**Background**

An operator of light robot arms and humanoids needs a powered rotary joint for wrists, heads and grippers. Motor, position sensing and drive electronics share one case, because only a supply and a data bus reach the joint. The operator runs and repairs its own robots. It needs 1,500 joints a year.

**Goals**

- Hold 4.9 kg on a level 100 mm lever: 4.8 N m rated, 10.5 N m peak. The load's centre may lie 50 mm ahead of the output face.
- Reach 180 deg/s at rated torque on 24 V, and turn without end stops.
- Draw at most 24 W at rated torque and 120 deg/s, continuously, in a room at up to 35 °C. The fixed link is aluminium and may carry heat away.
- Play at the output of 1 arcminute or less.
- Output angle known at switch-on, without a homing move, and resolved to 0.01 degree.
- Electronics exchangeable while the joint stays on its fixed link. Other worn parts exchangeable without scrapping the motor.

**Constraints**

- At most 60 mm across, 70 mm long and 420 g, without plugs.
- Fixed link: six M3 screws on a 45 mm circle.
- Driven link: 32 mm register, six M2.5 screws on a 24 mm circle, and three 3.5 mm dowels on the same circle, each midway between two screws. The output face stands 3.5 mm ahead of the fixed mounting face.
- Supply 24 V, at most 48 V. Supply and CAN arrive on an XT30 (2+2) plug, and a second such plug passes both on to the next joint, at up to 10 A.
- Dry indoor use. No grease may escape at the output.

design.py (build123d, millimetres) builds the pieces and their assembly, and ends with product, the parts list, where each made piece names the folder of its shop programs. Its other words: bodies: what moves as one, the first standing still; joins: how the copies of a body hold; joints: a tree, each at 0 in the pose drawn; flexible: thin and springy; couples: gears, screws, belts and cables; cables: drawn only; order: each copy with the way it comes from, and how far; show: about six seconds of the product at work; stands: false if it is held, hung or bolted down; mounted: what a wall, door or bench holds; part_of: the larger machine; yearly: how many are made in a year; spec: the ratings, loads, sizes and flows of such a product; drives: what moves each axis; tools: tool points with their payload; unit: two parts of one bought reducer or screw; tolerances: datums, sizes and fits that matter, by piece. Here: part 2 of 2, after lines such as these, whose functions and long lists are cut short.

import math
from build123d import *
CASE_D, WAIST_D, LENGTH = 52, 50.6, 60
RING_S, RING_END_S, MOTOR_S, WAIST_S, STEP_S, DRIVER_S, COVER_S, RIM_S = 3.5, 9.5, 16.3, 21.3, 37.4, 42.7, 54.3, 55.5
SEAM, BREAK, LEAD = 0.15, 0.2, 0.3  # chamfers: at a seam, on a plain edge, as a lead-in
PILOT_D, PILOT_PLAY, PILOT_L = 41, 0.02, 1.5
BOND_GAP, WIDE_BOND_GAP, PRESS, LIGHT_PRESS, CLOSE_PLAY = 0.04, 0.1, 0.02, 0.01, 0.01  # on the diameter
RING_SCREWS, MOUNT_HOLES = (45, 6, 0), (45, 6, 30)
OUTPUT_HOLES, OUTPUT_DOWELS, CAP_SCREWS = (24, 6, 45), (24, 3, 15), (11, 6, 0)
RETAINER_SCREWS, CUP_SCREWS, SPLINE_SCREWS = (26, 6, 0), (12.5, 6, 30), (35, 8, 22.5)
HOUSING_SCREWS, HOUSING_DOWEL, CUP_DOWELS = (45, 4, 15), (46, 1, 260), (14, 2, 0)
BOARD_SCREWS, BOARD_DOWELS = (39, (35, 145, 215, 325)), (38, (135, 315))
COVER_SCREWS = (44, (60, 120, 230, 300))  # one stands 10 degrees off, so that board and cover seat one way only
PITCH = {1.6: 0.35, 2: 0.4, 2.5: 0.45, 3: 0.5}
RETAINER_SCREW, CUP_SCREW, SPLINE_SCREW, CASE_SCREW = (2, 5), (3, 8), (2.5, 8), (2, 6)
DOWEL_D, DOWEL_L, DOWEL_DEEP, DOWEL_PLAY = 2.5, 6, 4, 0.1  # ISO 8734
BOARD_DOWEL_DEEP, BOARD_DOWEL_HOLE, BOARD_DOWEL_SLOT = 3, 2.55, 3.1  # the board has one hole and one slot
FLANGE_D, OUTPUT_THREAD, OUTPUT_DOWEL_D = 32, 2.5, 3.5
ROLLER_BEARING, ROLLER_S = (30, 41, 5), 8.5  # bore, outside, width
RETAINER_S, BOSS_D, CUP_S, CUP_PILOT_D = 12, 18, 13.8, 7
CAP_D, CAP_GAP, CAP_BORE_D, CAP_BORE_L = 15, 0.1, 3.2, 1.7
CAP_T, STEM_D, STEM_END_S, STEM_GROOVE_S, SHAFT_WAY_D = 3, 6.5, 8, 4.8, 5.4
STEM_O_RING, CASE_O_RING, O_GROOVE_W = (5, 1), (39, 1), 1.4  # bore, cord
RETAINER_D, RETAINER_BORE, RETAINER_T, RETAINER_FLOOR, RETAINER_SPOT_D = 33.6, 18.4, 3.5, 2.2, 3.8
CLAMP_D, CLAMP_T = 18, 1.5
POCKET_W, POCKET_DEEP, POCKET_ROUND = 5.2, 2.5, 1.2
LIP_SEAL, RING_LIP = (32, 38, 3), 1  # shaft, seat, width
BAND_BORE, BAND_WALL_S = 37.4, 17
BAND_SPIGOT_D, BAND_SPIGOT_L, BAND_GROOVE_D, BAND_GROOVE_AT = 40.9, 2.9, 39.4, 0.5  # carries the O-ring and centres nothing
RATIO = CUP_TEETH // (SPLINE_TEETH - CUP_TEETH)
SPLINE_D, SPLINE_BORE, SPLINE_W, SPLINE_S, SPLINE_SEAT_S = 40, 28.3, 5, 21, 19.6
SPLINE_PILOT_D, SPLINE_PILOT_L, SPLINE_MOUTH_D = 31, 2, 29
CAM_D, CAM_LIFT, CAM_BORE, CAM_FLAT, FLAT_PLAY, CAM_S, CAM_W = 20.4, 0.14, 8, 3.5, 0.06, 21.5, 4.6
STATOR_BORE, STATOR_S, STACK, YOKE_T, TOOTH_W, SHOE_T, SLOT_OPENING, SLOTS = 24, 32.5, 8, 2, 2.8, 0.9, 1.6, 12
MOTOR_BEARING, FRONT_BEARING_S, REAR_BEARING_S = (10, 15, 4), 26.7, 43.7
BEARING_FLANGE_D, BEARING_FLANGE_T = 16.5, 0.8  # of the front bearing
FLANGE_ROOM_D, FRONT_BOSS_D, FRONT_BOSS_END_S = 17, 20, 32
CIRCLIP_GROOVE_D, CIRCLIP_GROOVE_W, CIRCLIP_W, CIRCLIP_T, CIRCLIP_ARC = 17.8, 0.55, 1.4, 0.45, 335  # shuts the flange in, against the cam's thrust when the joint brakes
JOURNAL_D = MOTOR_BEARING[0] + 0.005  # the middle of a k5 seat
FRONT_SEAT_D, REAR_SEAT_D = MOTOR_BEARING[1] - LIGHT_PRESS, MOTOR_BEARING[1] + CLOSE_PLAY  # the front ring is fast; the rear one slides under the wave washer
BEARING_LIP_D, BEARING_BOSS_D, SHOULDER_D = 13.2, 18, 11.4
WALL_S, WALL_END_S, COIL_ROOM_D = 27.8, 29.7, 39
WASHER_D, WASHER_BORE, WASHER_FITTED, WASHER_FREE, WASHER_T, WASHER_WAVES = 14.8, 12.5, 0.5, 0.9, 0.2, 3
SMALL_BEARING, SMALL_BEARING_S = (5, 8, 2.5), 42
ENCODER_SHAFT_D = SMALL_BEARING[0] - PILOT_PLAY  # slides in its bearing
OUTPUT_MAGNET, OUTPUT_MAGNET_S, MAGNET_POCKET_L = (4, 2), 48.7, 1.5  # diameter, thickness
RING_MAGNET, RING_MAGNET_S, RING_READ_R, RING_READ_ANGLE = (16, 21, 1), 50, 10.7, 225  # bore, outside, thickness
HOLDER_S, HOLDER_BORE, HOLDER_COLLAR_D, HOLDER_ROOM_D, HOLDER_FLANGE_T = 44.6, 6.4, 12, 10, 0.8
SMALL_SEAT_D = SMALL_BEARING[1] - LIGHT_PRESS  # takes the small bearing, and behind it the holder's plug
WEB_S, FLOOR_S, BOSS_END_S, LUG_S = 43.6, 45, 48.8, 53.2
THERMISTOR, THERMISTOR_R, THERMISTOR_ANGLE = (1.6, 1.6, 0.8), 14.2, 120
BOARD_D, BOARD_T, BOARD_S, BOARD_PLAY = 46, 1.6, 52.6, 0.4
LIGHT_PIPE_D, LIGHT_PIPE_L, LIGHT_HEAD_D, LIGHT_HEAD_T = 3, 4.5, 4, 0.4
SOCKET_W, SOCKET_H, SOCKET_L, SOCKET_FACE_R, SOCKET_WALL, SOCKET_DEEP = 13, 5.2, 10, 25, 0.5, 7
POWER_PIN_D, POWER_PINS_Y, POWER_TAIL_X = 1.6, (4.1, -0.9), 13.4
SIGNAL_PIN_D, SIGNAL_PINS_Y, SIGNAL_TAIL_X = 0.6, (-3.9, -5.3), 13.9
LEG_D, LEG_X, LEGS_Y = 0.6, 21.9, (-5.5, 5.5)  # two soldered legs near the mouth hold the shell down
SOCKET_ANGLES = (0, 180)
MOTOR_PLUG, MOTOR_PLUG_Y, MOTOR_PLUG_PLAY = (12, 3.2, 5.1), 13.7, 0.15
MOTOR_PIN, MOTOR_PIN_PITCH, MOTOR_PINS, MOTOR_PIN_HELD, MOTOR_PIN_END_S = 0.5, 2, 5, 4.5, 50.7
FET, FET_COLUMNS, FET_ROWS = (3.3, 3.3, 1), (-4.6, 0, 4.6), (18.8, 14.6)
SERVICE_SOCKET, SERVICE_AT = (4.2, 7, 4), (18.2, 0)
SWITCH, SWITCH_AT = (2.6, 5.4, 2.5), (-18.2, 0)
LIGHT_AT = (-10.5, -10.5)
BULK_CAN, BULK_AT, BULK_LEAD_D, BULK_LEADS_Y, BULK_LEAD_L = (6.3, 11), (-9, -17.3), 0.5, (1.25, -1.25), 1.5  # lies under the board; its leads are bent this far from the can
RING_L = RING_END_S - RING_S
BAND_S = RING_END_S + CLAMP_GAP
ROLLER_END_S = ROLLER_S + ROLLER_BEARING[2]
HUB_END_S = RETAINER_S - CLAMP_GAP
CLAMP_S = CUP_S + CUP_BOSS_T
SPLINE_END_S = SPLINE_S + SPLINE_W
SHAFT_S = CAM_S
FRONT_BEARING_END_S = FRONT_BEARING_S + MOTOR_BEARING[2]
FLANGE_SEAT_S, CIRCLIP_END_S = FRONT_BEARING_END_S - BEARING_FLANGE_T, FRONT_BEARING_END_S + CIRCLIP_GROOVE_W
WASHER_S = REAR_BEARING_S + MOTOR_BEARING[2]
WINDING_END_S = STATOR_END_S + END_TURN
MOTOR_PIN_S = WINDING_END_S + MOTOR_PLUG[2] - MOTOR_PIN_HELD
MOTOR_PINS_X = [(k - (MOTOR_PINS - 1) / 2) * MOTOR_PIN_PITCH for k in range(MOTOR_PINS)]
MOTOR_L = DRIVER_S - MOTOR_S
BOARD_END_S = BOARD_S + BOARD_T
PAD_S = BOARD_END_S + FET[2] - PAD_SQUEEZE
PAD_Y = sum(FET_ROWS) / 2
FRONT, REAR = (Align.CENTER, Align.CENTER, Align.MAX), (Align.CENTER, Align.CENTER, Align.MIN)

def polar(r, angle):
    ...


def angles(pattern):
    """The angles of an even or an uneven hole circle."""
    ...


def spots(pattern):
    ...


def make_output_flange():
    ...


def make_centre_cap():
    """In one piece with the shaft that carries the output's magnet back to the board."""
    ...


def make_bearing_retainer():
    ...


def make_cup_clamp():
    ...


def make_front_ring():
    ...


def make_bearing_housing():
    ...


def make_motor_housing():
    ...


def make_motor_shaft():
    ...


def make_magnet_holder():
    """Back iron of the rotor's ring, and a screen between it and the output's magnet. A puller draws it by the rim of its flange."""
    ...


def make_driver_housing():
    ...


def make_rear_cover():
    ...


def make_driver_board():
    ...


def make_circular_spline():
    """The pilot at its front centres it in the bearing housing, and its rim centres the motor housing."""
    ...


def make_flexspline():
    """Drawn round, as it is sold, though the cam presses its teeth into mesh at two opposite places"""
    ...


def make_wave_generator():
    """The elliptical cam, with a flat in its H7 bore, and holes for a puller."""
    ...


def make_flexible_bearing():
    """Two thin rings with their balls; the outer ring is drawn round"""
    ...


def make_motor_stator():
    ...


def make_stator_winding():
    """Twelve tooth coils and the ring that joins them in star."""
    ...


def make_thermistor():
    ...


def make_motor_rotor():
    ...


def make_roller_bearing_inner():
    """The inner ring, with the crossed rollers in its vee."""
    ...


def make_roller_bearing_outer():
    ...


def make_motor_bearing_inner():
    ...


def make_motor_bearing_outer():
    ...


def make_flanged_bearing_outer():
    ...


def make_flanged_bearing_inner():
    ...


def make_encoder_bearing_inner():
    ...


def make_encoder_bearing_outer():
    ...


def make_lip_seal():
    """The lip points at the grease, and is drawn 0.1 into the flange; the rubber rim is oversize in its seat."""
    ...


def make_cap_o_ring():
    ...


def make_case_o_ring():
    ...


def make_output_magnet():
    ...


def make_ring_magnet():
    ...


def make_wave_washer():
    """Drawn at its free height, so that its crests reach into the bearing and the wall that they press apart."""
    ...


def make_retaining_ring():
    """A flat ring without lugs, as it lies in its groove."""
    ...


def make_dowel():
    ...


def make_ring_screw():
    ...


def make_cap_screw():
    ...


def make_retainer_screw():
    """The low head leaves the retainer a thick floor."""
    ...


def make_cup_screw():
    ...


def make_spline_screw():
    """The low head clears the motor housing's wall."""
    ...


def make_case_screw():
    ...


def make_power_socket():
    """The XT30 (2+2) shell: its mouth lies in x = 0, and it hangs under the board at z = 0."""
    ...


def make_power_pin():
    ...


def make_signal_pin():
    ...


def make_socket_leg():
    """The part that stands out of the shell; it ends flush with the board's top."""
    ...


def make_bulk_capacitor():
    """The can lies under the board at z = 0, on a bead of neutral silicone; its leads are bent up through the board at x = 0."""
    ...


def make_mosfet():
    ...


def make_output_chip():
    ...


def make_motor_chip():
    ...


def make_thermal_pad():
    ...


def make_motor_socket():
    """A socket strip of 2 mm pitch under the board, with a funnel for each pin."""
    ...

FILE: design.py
def make_motor_plug():
    """The stator's terminal block."""
    with BuildPart() as plug:
        with BuildSketch():
            SlotOverall(*MOTOR_PLUG[:2])
        extrude(amount=MOTOR_PLUG[2])
        chamfer(plug.faces().sort_by(Axis.Z)[-1].edges(), 2 * LEAD)
        with Locations(*[(x, 0, MOTOR_PLUG[2]) for x in MOTOR_PINS_X]):
            Box(MOTOR_PIN, MOTOR_PIN, MOTOR_PIN_HELD, align=FRONT, mode=Mode.SUBTRACT)
    return plug.part


def make_motor_pin():
    with BuildPart() as pin:
        Box(MOTOR_PIN, MOTOR_PIN, MOTOR_PIN_END_S - MOTOR_PIN_S, align=REAR)
        chamfer(pin.faces().sort_by(Axis.Z)[-1].edges(), SEAM)
    return pin.part


def make_service_socket():
    """JST GH, three ways, upright."""
    with BuildPart() as socket:
        Box(*SERVICE_SOCKET, align=REAR)
        with Locations((0, 0, 1)):
            Box(SERVICE_SOCKET[0] - 1.2, SERVICE_SOCKET[1] - 2, SERVICE_SOCKET[2], align=REAR, mode=Mode.SUBTRACT)
    return socket.part


def make_terminator_switch():
    with BuildPart() as switch:
        Box(*SWITCH, align=REAR)
        with Locations((0, -SWITCH[1] / 8, SWITCH[2])):
            Box(1, 1, 0.6, align=REAR)
    return switch.part


def make_light_pipe():
    with BuildPart() as pipe:
        Cylinder((LIGHT_PIPE_D - WIDE_BOND_GAP) / 2, LIGHT_PIPE_L, align=FRONT)
        Cylinder(LIGHT_HEAD_D / 2 - CAP_GAP, LIGHT_HEAD_T, align=FRONT)
        chamfer(pipe.edges().filter_by(GeomType.CIRCLE).sort_by(Axis.Z)[0], LEAD)
    return pipe.part


AXIS = Plane((0, 0, CASE_D / 2), x_dir=(0, 0, -1), z_dir=(0, 1, 0))


def at(station, x=0, y=0, turn=0):
    return AXIS.location * Rot(0, 0, turn) * Pos(x, y, station)


def screws(pattern, station, heads):
    """A place for each screw, bearing on station, with its head to the FRONT or the REAR."""
    return [at(station, pattern[0] / 2, 0, a) * Rot(180 if heads is FRONT else 0, 0, 0) for a in angles(pattern)]


def point(station, x=0, y=0):
    return [round(v, 3) for v in AXIS.from_local_coords((x, y, station))]


if __name__ == "__main__":
    ring_screw, cap_screw, retainer_screw = make_ring_screw(), make_cap_screw(), make_retainer_screw()
    cup_screw, spline_screw, case_screw = make_cup_screw(), make_spline_screw(), make_case_screw()
    socket, power_pin, signal_pin, leg = make_power_socket(), make_power_pin(), make_signal_pin(), make_socket_leg()
    mosfet, motor_pin, dowel = make_mosfet(), make_motor_pin(), make_dowel()
    assembly = Compound(children=[
        at(MOTOR_S) * make_motor_housing(),  # Motor housing-1
        at(BAND_S) * make_bearing_housing(),  # Bearing housing-1
        at(RING_S) * make_front_ring(),  # Front ring-1
        at(DRIVER_S) * make_driver_housing(),  # Driver housing-1
        at(COVER_S) * make_rear_cover(),  # Rear cover-1
        at(0) * make_output_flange(),  # Output flange-1
        at(0) * make_centre_cap(),  # Centre cap-1
        at(RETAINER_S) * make_bearing_retainer(),  # Bearing retainer-1
        at(CLAMP_S) * make_cup_clamp(),  # Cup clamp-1
        at(SHAFT_S) * make_motor_shaft(),  # Motor shaft-1
        at(HOLDER_S) * make_magnet_holder(),  # Magnet holder-1
        at(BOARD_S) * make_driver_board(),  # Driver board-1
        at(SPLINE_S) * make_circular_spline(),  # Circular spline-1
        at(CUP_S) * make_flexspline(),  # Flexspline-1
        at(CAM_S) * make_wave_generator(),  # Wave generator-1
        at(CAM_S) * make_flexible_bearing(),  # Flexible bearing-1
        at(STATOR_S) * make_motor_stator(),  # Motor stator-1
        at(STATOR_S) * make_stator_winding(),  # Stator winding-1
        at(WINDING_END_S, THERMISTOR_R, 0, THERMISTOR_ANGLE) * make_thermistor(),  # Thermistor-1
        at(STATOR_S) * make_motor_rotor(),  # Motor rotor-1
        at(ROLLER_S) * make_roller_bearing_inner(),  # Output bearing inner ring-1
        at(ROLLER_S) * make_roller_bearing_outer(),  # Output bearing outer ring-1
        at(FRONT_BEARING_S) * make_flanged_bearing_inner(),  # Front motor bearing inner ring-1
        at(FRONT_BEARING_S) * make_flanged_bearing_outer(),  # Front motor bearing outer ring-1
        at(REAR_BEARING_S) * make_motor_bearing_inner(),  # Motor bearing inner ring-1
        at(REAR_BEARING_S) * make_motor_bearing_outer(),  # Motor bearing outer ring-1
        at(SMALL_BEARING_S) * make_encoder_bearing_inner(),  # Encoder bearing inner ring-1
        at(SMALL_BEARING_S) * make_encoder_bearing_outer(),  # Encoder bearing outer ring-1
        at(WASHER_S) * make_wave_washer(),  # Wave washer-1
        at(CIRCLIP_END_S) * make_retaining_ring(),  # Retaining ring-1
        at(RING_S + RING_LIP) * make_lip_seal(),  # Lip seal-1
        at(STEM_GROOVE_S + O_GROOVE_W / 2) * make_cap_o_ring(),  # Cap O-ring-1
        at(MOTOR_S + BAND_GROOVE_AT + O_GROOVE_W / 2) * make_case_o_ring(),  # Case O-ring-1
        at(OUTPUT_MAGNET_S) * make_output_magnet(),  # Output encoder magnet-1
        at(RING_MAGNET_S) * make_ring_magnet(),  # Motor encoder magnet-1
        at(DRIVER_S - DOWEL_DEEP, *spots(HOUSING_DOWEL)[0]) * dowel,  # Dowel-1
        *[at(CUP_S - DOWEL_DEEP, *p) * dowel for p in spots(CUP_DOWELS)],  # Cup dowel
        *[at(BOARD_S - BOARD_DOWEL_DEEP, *p) * dowel for p in spots(BOARD_DOWELS)],  # Board dowel
        *[p * ring_screw for p in screws(RING_SCREWS, RING_S + POCKET_DEEP, FRONT)],  # Ring screw
        *[p * cap_screw for p in screws(CAP_SCREWS, CAP_BORE_L, FRONT)],  # Cap screw
        *[p * retainer_screw for p in screws(RETAINER_SCREWS, RETAINER_S + RETAINER_FLOOR, REAR)],  # Retainer screw
        *[p * cup_screw for p in screws(CUP_SCREWS, CLAMP_S + CLAMP_T, REAR)],  # Cup screw
        *[p * spline_screw for p in screws(SPLINE_SCREWS, SPLINE_END_S, REAR)],  # Spline screw
        *[p * case_screw for p in screws(HOUSING_SCREWS, FLOOR_S, REAR)],  # Housing screw
        *[p * case_screw for p in screws(BOARD_SCREWS, BOARD_END_S, REAR)],  # Board screw
        *[p * case_screw for p in screws(COVER_SCREWS, RIM_S, REAR)],  # Cover screw
        *[at(BOARD_S, SOCKET_FACE_R, 0, a) * socket for a in SOCKET_ANGLES],  # Power socket
        *[at(BOARD_S, SOCKET_FACE_R, y, a) * power_pin for a in SOCKET_ANGLES for y in POWER_PINS_Y],  # Power pin
        *[at(BOARD_S, SOCKET_FACE_R, y, a) * signal_pin for a in SOCKET_ANGLES for y in SIGNAL_PINS_Y],  # CAN pin
        *[at(BOARD_S, LEG_X, y, a) * leg for a in SOCKET_ANGLES for y in LEGS_Y],  # Socket leg
        *[at(BOARD_END_S, x, y) * mosfet for x in FET_COLUMNS for y in FET_ROWS],  # MOSFET
        at(BOARD_S, *BULK_AT) * make_bulk_capacitor(),  # Bulk capacitor-1
        at(BOARD_S) * make_output_chip(),  # Output encoder chip-1
        at(BOARD_S, *polar(RING_READ_R, RING_READ_ANGLE)) * make_motor_chip(),  # Motor encoder chip-1
        at(BOARD_S, 0, MOTOR_PLUG_Y) * make_motor_socket(),  # Motor socket-1
        at(WINDING_END_S, 0, MOTOR_PLUG_Y) * make_motor_plug(),  # Motor plug-1
        *[at(MOTOR_PIN_S, x, MOTOR_PLUG_Y) * motor_pin for x in MOTOR_PINS_X],  # Motor pin
        at(BOARD_END_S, *SERVICE_AT) * make_service_socket(),  # Service socket-1
        at(BOARD_END_S, *SWITCH_AT) * make_terminator_switch(),  # Terminator switch-1
        at(PAD_S, 0, PAD_Y) * make_thermal_pad(),  # Thermal pad-1
        at(LENGTH, *LIGHT_AT) * make_light_pipe(),  # Light pipe-1
    ])


def copies(name, count):
    return [f"{name}-{k + 1}" for k in range(count)]


def phase_lead(r, first, last, finish):
    """Lies on the end turns, from the coil at the first angle to the motor's plug at the last."""
    way = 1 if last > first else -1
    along = lambda a: [round(v, 3) for v in AXIS.x_dir * polar(way, a + 90)[0] + AXIS.y_dir * polar(way, a + 90)[1]]
    return {"d": 0.5, "finish": finish, "through": [["case", point(WINDING_END_S + 0.25, *polar(r, a)), along(a)] for a in (first, (first + last) / 2, last)]}


def thermistor_lead(side):
    """From the bead into the end of the motor's plug."""
    r = THERMISTOR_R + side * THERMISTOR[0] / 4
    first = THERMISTOR_ANGLE - math.degrees(THERMISTOR[1] / 2 / r)
    return {**phase_lead(r, first, first - 5, "white plastic"), "d": 0.3}


def seat(d, z, size, **more):
    """A round feature that the maker holds closer than usual."""
    return {"at": [0, d / 2, round(z, 3)], "size": size, **more}


def step(d, z, place):
    """A face whose station the maker holds closer than usual."""
    return {"at": [0, d / 2, round(z, 3)], "place": place}


ALUMINIUM, STAINLESS, BLACK = "aluminium 6061-T6", "stainless steel 420", "#38383a anodised aluminium"
MAGNETIC_STAINLESS = "stainless steel 430"
GEAR_SET = "strain wave reducer component set, size 11, 101:1"
MOTOR = "frameless brushless motor 41 x 8, 12 slots, 14 poles, 24 V, 0.09 N m rated, 0.22 N m peak, 6.5 V per 1000 rpm, with five terminal pins"
OUTPUT_BEARING = "crossed roller bearing CRBT305A 30 x 41 x 5"
BALL_BEARING = "ball bearing 6700-2RS C3 10 x 15 x 4"
FLANGED_BEARING = "flanged ball bearing F6700-2RS C3 10 x 15 x 4"
ENCODER_BEARING = "ball bearing MR85-2RS 5 x 8 x 2.5"
DOWEL = {"bought": "hardened dowel pin ISO 8734 2.5 m6 x 6", "material": "steel", "finish": "steel", "grams": 0.23}
POWER_SOCKET = "power and CAN socket XT30PW (2+2)-M, 15 A"
FORWARD, BACK = [0, -1, 0], [0, 1, 0]

product = {
    "name": "Strain-wave robot joint actuator, 52 mm, 101:1",
    "yearly": 1500,
    "pieces": {
        "Motor housing": {"folder": "motor_housing", "material": ALUMINIUM, "finish": BLACK},
        "Bearing housing": {"folder": "bearing_housing", "material": ALUMINIUM, "finish": BLACK},
        "Front ring": {"folder": "front_ring", "material": ALUMINIUM, "finish": BLACK},
        "Driver housing": {"folder": "driver_housing", "material": ALUMINIUM, "finish": BLACK},
        "Rear cover": {"folder": "rear_cover", "material": ALUMINIUM, "finish": BLACK},
        "Output flange": {"folder": "output_flange", "material": STAINLESS, "finish": "#dadadc satin steel"},
        "Centre cap": {"folder": "centre_cap", "material": ALUMINIUM, "finish": "#dadadc satin aluminium"},
        "Bearing retainer": {"folder": "bearing_retainer", "material": "aluminium 7075-T6", "finish": "aluminium"},
        "Cup clamp": {"folder": "cup_clamp", "material": STAINLESS, "finish": "stainless steel"},
        "Motor shaft": {"folder": "motor_shaft", "material": STAINLESS, "finish": "stainless steel"},
        "Magnet holder": {"folder": "magnet_holder", "material": MAGNETIC_STAINLESS, "finish": "stainless steel"},
        "Driver board": {"folder": "driver_board", "material": "FR4", "finish": "black"},
        "Circular spline": {"bought": GEAR_SET, "material": "steel", "finish": "steel", "grams": 23.5},  # the set's 2 g of grease isn't drawn
        "Flexspline": {"bought": GEAR_SET, "material": "steel", "finish": "steel", "grams": 6},
        "Wave generator": {"bought": GEAR_SET, "material": "steel", "finish": "steel", "grams": 8},
        "Flexible bearing": {"bought": GEAR_SET, "material": "steel", "finish": "chrome", "grams": 4},
        "Motor stator": {"bought": MOTOR, "material": "electrical steel", "finish": "grey steel", "grams": 30},
        "Stator winding": {"bought": MOTOR, "material": "copper", "finish": "copper", "grams": 15},
        "Motor rotor": {"bought": MOTOR, "material": "steel", "finish": "nickel", "grams": 12},
        "Thermistor": {"bought": "NTC thermistor 10k, bead with leads", "material": "glass", "finish": "black plastic", "grams": 0.01},
        "Output bearing inner ring": {"bought": OUTPUT_BEARING, "material": "steel", "finish": "steel", "grams": 10},
        "Output bearing outer ring": {"bought": OUTPUT_BEARING, "material": "steel", "finish": "steel", "grams": 10},
        "Front motor bearing inner ring": {"bought": FLANGED_BEARING, "material": "steel", "finish": "steel", "grams": 0.7},
        "Front motor bearing outer ring": {"bought": FLANGED_BEARING, "material": "steel", "finish": "steel", "grams": 1.4},
        "Motor bearing inner ring": {"bought": BALL_BEARING, "material": "steel", "finish": "steel", "grams": 0.7},
        "Motor bearing outer ring": {"bought": BALL_BEARING, "material": "steel", "finish": "steel", "grams": 1.2},
        "Encoder bearing inner ring": {"bought": ENCODER_BEARING, "material": "steel", "finish": "steel", "grams": 0.15},
        "Encoder bearing outer ring": {"bought": ENCODER_BEARING, "material": "steel", "finish": "steel", "grams": 0.2},
        "Wave washer": {"bought": f"wave washer {WASHER_BORE} x {WASHER_D} x {WASHER_T}, free height {WASHER_FREE}, 11 N fitted", "material": "spring steel", "finish": "blackened steel", "grams": 0.08, "flexible": True},
        "Retaining ring": {"bought": "internal retaining ring without lugs for a bore of 17, 1.4 x 0.45", "material": "spring steel", "finish": "blackened steel", "grams": 0.24, "flexible": True},
        "Lip seal": {"bought": "rotary shaft lip seal 32 x 38 x 3, NBR", "material": "rubber NBR", "finish": "black rubber", "grams": 1},
        "Cap O-ring": {"bought": "ORING 5x1", "material": "rubber NBR"},
        "Case O-ring": {"bought": "ORING 39x1", "material": "rubber NBR"},
        "Output encoder magnet": {"bought": "disc magnet 4 x 2, NdFeB N35SH, diametric", "material": "NdFeB", "finish": "nickel", "grams": 0.19},
        "Motor encoder magnet": {"bought": "encoder ring magnet 21 x 16 x 1, bonded NdFeB, 14 poles on its face", "material": "NdFeB", "finish": "black", "grams": 0.9},
        "Dowel": DOWEL,
        "Cup dowel": DOWEL,
        "Board dowel": DOWEL,
        # All screws are set with thread lock, on degreased faces; cap screws are of class 12.9.
        # Ring screws take 0.7 N m, retainer screws 0.22, spline screws 0.6 and cup screws 2: by friction alone, each joint in the torque's way holds 13 N m or more.
        "Ring screw": {"bought": "ISO4762 M2.5x16", "finish": "blackened steel"},
        "Cap screw": {"bought": "ISO4762 M1.6x4", "finish": "blackened steel"},
        "Retainer screw": {"bought": "button head socket screw M2 x 5, class 10.9", "material": "steel", "finish": "blackened steel", "grams": 0.16,
                           "threads": [{"male": True, "d": RETAINER_SCREW[0], "pitch": PITCH[RETAINER_SCREW[0]], "from": [0, 0, 0], "to": [0, 0, -RETAINER_SCREW[1]]}]},
        "Cup screw": {"bought": "ISO4762 M3x8", "finish": "blackened steel"},
        "Spline screw": {"bought": "ISO7380 M2.5x8", "finish": "blackened steel"},
        "Housing screw": {"bought": "ISO4762 M2x6", "finish": "blackened steel"},
        "Board screw": {"bought": "ISO4762 M2x6", "finish": "blackened steel"},
        "Cover screw": {"bought": "ISO4762 M2x6", "finish": "blackened steel"},
        "Power socket": {"bought": POWER_SOCKET, "material": "PA6", "finish": "black plastic", "grams": 0.5},
        "Power pin": {"bought": POWER_SOCKET, "material": "brass", "finish": "gold", "grams": 0.25},
        "CAN pin": {"bought": POWER_SOCKET, "material": "brass", "finish": "gold", "grams": 0.04},
        "Socket leg": {"bought": POWER_SOCKET, "material": "brass", "finish": "tin", "grams": 0.004},
        "MOSFET": {"bought": "MOSFET CSD19537Q3, 100 V", "material": "epoxy", "finish": "black plastic", "grams": 0.03},
        "Bulk capacitor": {"bought": "electrolytic capacitor 47 uF 63 V, 6.3 x 11, 105 C, low impedance, 0.3 ohm at most", "material": "aluminium", "finish": "black plastic", "grams": 0.55},
        "Output encoder chip": {"bought": "magnetic encoder chip MT6835, end of shaft, read at 17 bits", "material": "epoxy", "finish": "black plastic", "grams": 0.06},
        "Motor encoder chip": {"bought": "magnetic encoder chip MA600, side of shaft, 15 bits a pole pair", "material": "epoxy", "finish": "black plastic", "grams": 0.02},
        "Motor socket": {"bought": "socket strip, 5 ways, 2 mm pitch, gold, 3 A", "material": "PA6", "finish": "black plastic", "grams": 0.2},
        "Motor plug": {"bought": MOTOR, "material": "PA6", "finish": "white plastic", "grams": 0.25},
        "Motor pin": {"bought": MOTOR, "material": "brass", "finish": "gold", "grams": 0.02},
        "Service socket": {"bought": "socket JST BM03B-GHS, 3 ways", "material": "PA6", "finish": "white plastic", "grams": 0.15},
        "Terminator switch": {"bought": "slide switch Copal CHS-01A", "material": "PA6", "finish": "black plastic", "grams": 0.06},
        "Thermal pad": {"bought": "thermal pad 12.6 x 6.6 x 1.5, 3 W/mK, self-adhesive", "material": "silicone", "finish": "#7fa6c9 rubber", "grams": 0.35},
        "Light pipe": {"bought": "light pipe 2.9 x 4.5, flat head 3.8", "material": "PC", "finish": "clear", "grams": 0.04},
    },
    "bodies": {
        "case": ["Motor housing-1"],
        "output": ["Output flange-1", "Centre cap-1", "Bearing retainer-1", "Cup clamp-1", "Flexspline-1", "Output bearing inner ring-1",
                   *copies("Cup dowel", 2), "Encoder bearing inner ring-1", "Cap O-ring-1", "Output encoder magnet-1",
                   *copies("Cap screw", 6), *copies("Retainer screw", 6), *copies("Cup screw", 6)],
        "rotor": ["Motor shaft-1", "Motor rotor-1", "Magnet holder-1", "Wave generator-1", "Flexible bearing-1", "Motor encoder magnet-1",
                  "Encoder bearing outer ring-1", "Front motor bearing inner ring-1", "Motor bearing inner ring-1"],
    },
    "joins": [
        ["Motor stator-1", "Motor housing-1", "glue"], ["Thermistor-1", "Stator winding-1", "glue"], ["Motor rotor-1", "Motor shaft-1", "glue"],
        ["Motor encoder magnet-1", "Magnet holder-1", "glue"], ["Output encoder magnet-1", "Centre cap-1", "glue"],
        *[[part, "Motor shaft-1", "press"] for part in ("Front motor bearing inner ring-1", "Motor bearing inner ring-1", "Encoder bearing outer ring-1",
                                                       "Wave generator-1", "Magnet holder-1")],
        ["Front motor bearing outer ring-1", "Motor housing-1", "press"], ["Lip seal-1", "Front ring-1", "press"], ["Dowel-1", "Motor housing-1", "press"],
        ["Retaining ring-1", "Motor housing-1", "snap"],
        *[[dowel, "Output flange-1", "press"] for dowel in copies("Cup dowel", 2)],
        *[[dowel, "Driver housing-1", "press"] for dowel in copies("Board dowel", 2)],
        ["Light pipe-1", "Rear cover-1", "glue"], ["Thermal pad-1", "Rear cover-1", "glue"],
        *[[part, "Driver board-1", "solder"] for part in (*copies("Power pin", 4), *copies("CAN pin", 4), *copies("Socket leg", 4), *copies("MOSFET", 6),
                                                        "Output encoder chip-1", "Motor encoder chip-1", "Motor socket-1", "Service socket-1", "Terminator switch-1", "Bulk capacitor-1")],
    ],
    "joints": [
        {"name": "output", "type": "hinge", "on": "case", "moves": "output", "at": point(ROLLER_S + ROLLER_BEARING[2] / 2), "axis": FORWARD},
        {"name": "rotor", "type": "hinge", "on": "case", "moves": "rotor", "at": point(STATOR_S + STACK / 2), "axis": FORWARD},
    ],
    "couples": [{"follows": "rotor", "drive": "output", "ratio": -RATIO, "between": ["Flexible bearing-1", "Flexspline-1"], "unit": True}],
    "drives": [{"joint": "output", "by": ["Motor stator-1", "Motor rotor-1"], "rated": 4.8, "peak": 10.5, "speed": 180, "brake": False}],
    "tools": [{"on": "Output flange-1", "at": point(0), "payload_kg": 4.9}],
    # Supply rail: 24 V (48 V at most) from the host at either XT30 socket, 1 A rated and 3 A peak, and up to 10 A passed on to the next joint.
    #   The host fuses it, switches it on after plugging, and cuts it with its stop button. There is no brake and no fan.
    #   Braking energy goes back to the host's battery or clamp; over 52 V the controller shorts the phases, and the winding takes it.
    #   The bulk capacitor damps the ringing of the leads when the supply is switched on; it bears 63 V, and surges of 79 V.
    #   The surge diode clamps at 77 V: the gate driver bears 80 V, and MOSFETs, ceramic capacitors and converter 100 V. The bus pins bear 58 V.
    # Logic rail: 3.3 V, 0.15 A from the board's step-down converter, for controller, CAN transceiver, encoders and status light.
    # Motor: three half bridges on the board, through three leads and the 3 A pins of the motor's plug; 0.076 N m an ampere rms.
    #   With the gear at 60%, 4.8 N m takes 1.05 A and 10.5 N m takes 2.3 A, the driver's limit.
    #   4.8 N m at the rated 120 deg/s needs 16 V and 22 W; at the top speed of 180 deg/s it needs 23 V.
    # Thermistor: an analogue input of the controller, through two leads and the other two pins.
    #   The controller halts the joint when the winding reads too hot, at a limit still to be found by test.
    # Encoders: both chips are soldered to the board, and are read over its SPI bus. The rotor's gives the electrical angle;
    #   the output's tells which of the seven pole pairs it stands over.
    "cables": [phase_lead(15.5, 30, 67.5, "yellow plastic"), phase_lead(14.2, 60, 66.5, "red plastic"), phase_lead(15.5, 150, 112.5, "blue plastic"),
               thermistor_lead(-1), thermistor_lead(1)],
    # The gear has no Oldham coupling, so the circular spline itself is the pilot between the two housings, and no seat near it has more than a push fit:
    # the bearing housing holds it true to the output bearing, the motor housing to the front motor bearing, each with both seats bored in one chucking.
    "tolerances": {
        "Motor housing": {"general": "ISO 2768-fH", "datums": [[0, CASE_D / 2 - 2, 0], [0, SPLINE_D / 2, SPLINE_S + 2 - MOTOR_S]], "features": [
            seat(SPLINE_D, SPLINE_S + 2 - MOTOR_S, "JS6"), seat(FRONT_SEAT_D, WALL_S + 1 - MOTOR_S, "JS6", position=0.01), seat(PILOT_D, 2, "H8"),
            seat(PILOT_D, MOTOR_L - 1, "H6", position=0.02), step(BEARING_FLANGE_D, FLANGE_SEAT_S - MOTOR_S, 0.03), step(CASE_D - 2, MOTOR_L, 0.03),
            step((FLANGE_ROOM_D + CIRCLIP_GROOVE_D) / 2, CIRCLIP_END_S - MOTOR_S, 0.03)]},
        "Bearing housing": {"general": "ISO 2768-fH", "datums": [[0, CASE_D / 2 - 2, 0], [0, ROLLER_BEARING[1] / 2, 2]], "features": [
            seat(ROLLER_BEARING[1], 2, "JS6"), seat(SPLINE_PILOT_D, SPLINE_S - 1 - BAND_S, "JS6", position=0.01), step(BAND_BORE + 1, ROLLER_END_S - BAND_S, 0.02)]},
        "Front ring": {"general": "ISO 2768-fH", "datums": [[0, CASE_D / 2 - 1, RING_L], [0, (ROLLER_BEARING[1] + PILOT_PLAY) / 2, RING_L - 0.5]], "features": [
            seat(ROLLER_BEARING[1] + PILOT_PLAY, RING_L - 0.5, "H7"), seat(LIP_SEAL[1], RING_LIP + 1, "H8", position=0.03), step(ROLLER_BEARING[1] - 1, ROLLER_S - RING_S, 0.02)]},
        "Driver housing": {"general": "ISO 2768-fH", "datums": [[0, CASE_D / 2 - 2, 0], [0, (PILOT_D - PILOT_PLAY) / 2, -0.5]], "features": [
            seat(PILOT_D - PILOT_PLAY, -0.5, "js6"), seat(REAR_SEAT_D, REAR_BEARING_S + 2 - DRIVER_S, "H6", position=0.01),
            step(BEARING_LIP_D + 1, WASHER_S + WASHER_FITTED - DRIVER_S, 0.03)]},
        "Output flange": {"general": "ISO 2768-fH", "datums": [[0, (ROLLER_BEARING[0] + 1) / 2, ROLLER_S], [0, ROLLER_BEARING[0] / 2, ROLLER_S + 2]], "features": [
            seat(ROLLER_BEARING[0], ROLLER_S + 2, "h6"), seat(FLANGE_D, RING_S + 3, "h8", ra=0.4), seat(CUP_PILOT_D - CLOSE_PLAY, CUP_S + 1, "js6", position=0.01),
            seat(STEM_D, CAP_T + 1, "H7", position=0.02), step(FLANGE_D - 4, 0, 0.03), step(ROLLER_BEARING[0] - 1, HUB_END_S, 0.03),
            *[{"at": [round(x, 3), round(y, 3), CUP_S - 1], "d": DOWEL_D - PRESS, "size": "H7", "position": 0.02} for x, y in spots(CUP_DOWELS)]]},
        "Bearing retainer": {"general": "ISO 2768-fH", "datums": [[0, RETAINER_D / 2 - 1, ROLLER_END_S - RETAINER_S], [0, (ROLLER_BEARING[0] - BOND_GAP) / 2, 1]], "features": [
            step(RETAINER_SCREWS[0], 0, 0.02)]},
        "Centre cap": {"general": "ISO 2768-fH", "datums": [[0, CAP_D / 2 - 1, CAP_T], [0, (STEM_D - PILOT_PLAY) / 2, CAP_T + 1]], "features": [
            seat(STEM_D - PILOT_PLAY, CAP_T + 1, "js7"), seat(ENCODER_SHAFT_D, SMALL_BEARING_S + 1, "js7", position=0.04)]},
        "Motor shaft": {"general": "ISO 2768-fH", "datums": [[0, SHOULDER_D / 2 - LEAD, FRONT_BEARING_END_S - SHAFT_S], [0, JOURNAL_D / 2, FRONT_BEARING_S + 2 - SHAFT_S]], "features": [
            *[seat(JOURNAL_D, s + 2 - SHAFT_S, "js5") for s in (FRONT_BEARING_S, REAR_BEARING_S)], seat(CAM_BORE + PRESS, CAM_W / 2, "js5", position=0.005),
            seat(SMALL_SEAT_D, SMALL_BEARING_S + 1 - SHAFT_S, "JS6", position=0.02), step(SHOULDER_D - 2 * LEAD, REAR_BEARING_S - SHAFT_S, 0.03)]},
        "Magnet holder": {"general": "ISO 2768-fH", "features": [seat(SMALL_BEARING[1], 2, "js6")]},
    },
    "order": [
        # The motor. The stator is bonded in a jig that sets its plug to the dowel.
        {"put": ["Motor housing-1"]},
        {"put": ["Dowel-1"], "from": BACK, "travel": 10},
        {"put": ["Front motor bearing inner ring-1", "Front motor bearing outer ring-1"], "from": BACK, "travel": 20},
        {"put": ["Retaining ring-1"], "from": BACK, "travel": 20},
        {"put": ["Motor stator-1", "Stator winding-1", "Motor plug-1", *copies("Motor pin", MOTOR_PINS)], "from": BACK, "travel": 20},
        {"put": ["Thermistor-1"], "from": BACK, "travel": 12},
        {"group": "rotor", "steps": [
            {"put": ["Motor shaft-1"]},
            {"put": ["Motor rotor-1"], "from": FORWARD, "travel": 25},
            {"put": ["Motor bearing inner ring-1", "Motor bearing outer ring-1"], "from": BACK, "travel": 10},
            {"put": ["Encoder bearing inner ring-1", "Encoder bearing outer ring-1"], "from": BACK, "travel": 12}]},
        {"put": ["@rotor"], "from": BACK, "travel": 32},  # through a guide sleeve, with the front bearing's inner ring on an anvil

        {"group": "rear wall", "steps": [
            {"put": ["Driver housing-1"]},
            {"put": copies("Board dowel", 2), "from": BACK, "travel": 10},
            {"put": ["Wave washer-1"], "from": FORWARD, "travel": 10}]},  # a dab of grease keeps it in its seat
        {"put": ["@rear wall"], "from": BACK, "travel": 15},
        {"put": copies("Housing screw", 4), "from": BACK, "travel": 20},
        # The next two are each pressed with the shaft's other end on an anvil, so that no force goes through the balls.
        {"put": ["Wave generator-1", "Flexible bearing-1"], "from": FORWARD, "travel": 15},
        {"group": "magnet ring", "steps": [
            {"put": ["Magnet holder-1"]},
            {"put": ["Motor encoder magnet-1"], "from": BACK, "travel": 6}]},
        {"put": ["@magnet ring"], "from": BACK, "travel": 15},
        # The reducer: both splines are centred on the output bearing, in plain view, while the cup is still round.
        {"group": "output", "steps": [
            {"put": ["Output flange-1"]},
            {"put": copies("Cup dowel", 2), "from": BACK, "travel": 10},
            {"put": ["Output bearing inner ring-1", "Output bearing outer ring-1"], "from": BACK, "travel": 12},
            {"put": ["Bearing retainer-1"], "from": BACK, "travel": 10},
            {"put": copies("Retainer screw", 6), "from": BACK, "travel": 12},  # crosswise, to 0.22 N m
            {"put": ["Flexspline-1"], "from": BACK, "travel": 10},
            {"put": ["Cup clamp-1"], "from": BACK, "travel": 15},
            {"put": copies("Cup screw", 6), "from": BACK, "travel": 20}]},
        {"group": "reducer", "steps": [
            {"put": ["Bearing housing-1"]},
            {"put": ["Case O-ring-1"], "from": BACK, "travel": 10},
            {"put": ["@output"], "from": FORWARD, "travel": 20},
            {"put": ["Circular spline-1"], "from": BACK, "travel": 12},
            {"put": copies("Spline screw", 8), "from": BACK, "travel": 15}]},
        # The wave generator enters last, turning slowly, once the circular spline's rim is 1.5 into its seat.
        {"put": ["@reducer"], "from": FORWARD, "travel": 15},
        {"group": "front ring", "steps": [
            {"put": ["Front ring-1"]},
            {"put": ["Lip seal-1"], "from": BACK, "travel": 10}]},
        {"put": ["@front ring"], "from": FORWARD, "travel": 15},
        {"put": copies("Ring screw", 6), "from": FORWARD, "travel": 25},  # crosswise, to 0.7 N m and no more, since they draw the ring across its gap
        {"group": "cap", "steps": [
            {"put": ["Centre cap-1"]},
            {"put": ["Cap O-ring-1"], "from": BACK, "travel": 50},
            {"put": ["Output encoder magnet-1"], "from": BACK, "travel": 6}]},
        {"put": ["@cap"], "from": FORWARD, "travel": 55},
        {"put": copies("Cap screw", 6), "from": FORWARD, "travel": 10},
        # The driver: the board's dowels enter before the motor's pins do.
        {"group": "board", "steps": [
            {"put": ["Driver board-1"]},
            {"put": [*copies("MOSFET", 6), "Service socket-1", "Terminator switch-1"], "from": BACK, "travel": 5},
            {"put": ["Output encoder chip-1", "Motor encoder chip-1", "Motor socket-1", "Bulk capacitor-1"], "from": FORWARD, "travel": 6},
            {"put": ["Power socket-1", "Power pin-1", "Power pin-2", "CAN pin-1", "CAN pin-2", "Socket leg-1", "Socket leg-2"], "from": FORWARD, "travel": 6},
            {"put": ["Power socket-2", "Power pin-3", "Power pin-4", "CAN pin-3", "CAN pin-4", "Socket leg-3", "Socket leg-4"], "from": FORWARD, "travel": 6}]},
        {"put": ["@board"], "from": BACK, "travel": 12},
        {"put": copies("Board screw", 4), "from": BACK, "travel": 12},
        {"group": "cover", "steps": [
            {"put": ["Rear cover-1"]},
            {"put": ["Light pipe-1"], "from": BACK, "travel": 8},
            {"put": ["Thermal pad-1"], "from": FORWARD, "travel": 6}]},
        {"put": ["@cover"], "from": BACK, "travel": 10},
        {"put": copies("Cover screw", 4), "from": BACK, "travel": 15},
    ],
    "show": [{"move": {"output": 180}, "seconds": 1.5}, {"move": {"output": -90}, "seconds": 2}, {"move": {"output": 270}, "seconds": 2.5, "steady": True}],
    "stands": False, "mounted": ["Front ring-1"], "part_of": "robot arm",
    "spec": {"size": [CASE_D, LENGTH, CASE_D], "grams": 376, "volts": 24, "watts": 24,
             "mates": [["Output flange-1", "PCD 24"], ["Front ring-1", "PCD 45"]],
             "loads": [{"joint": "output", "newton_metres": 10.5}]},
}
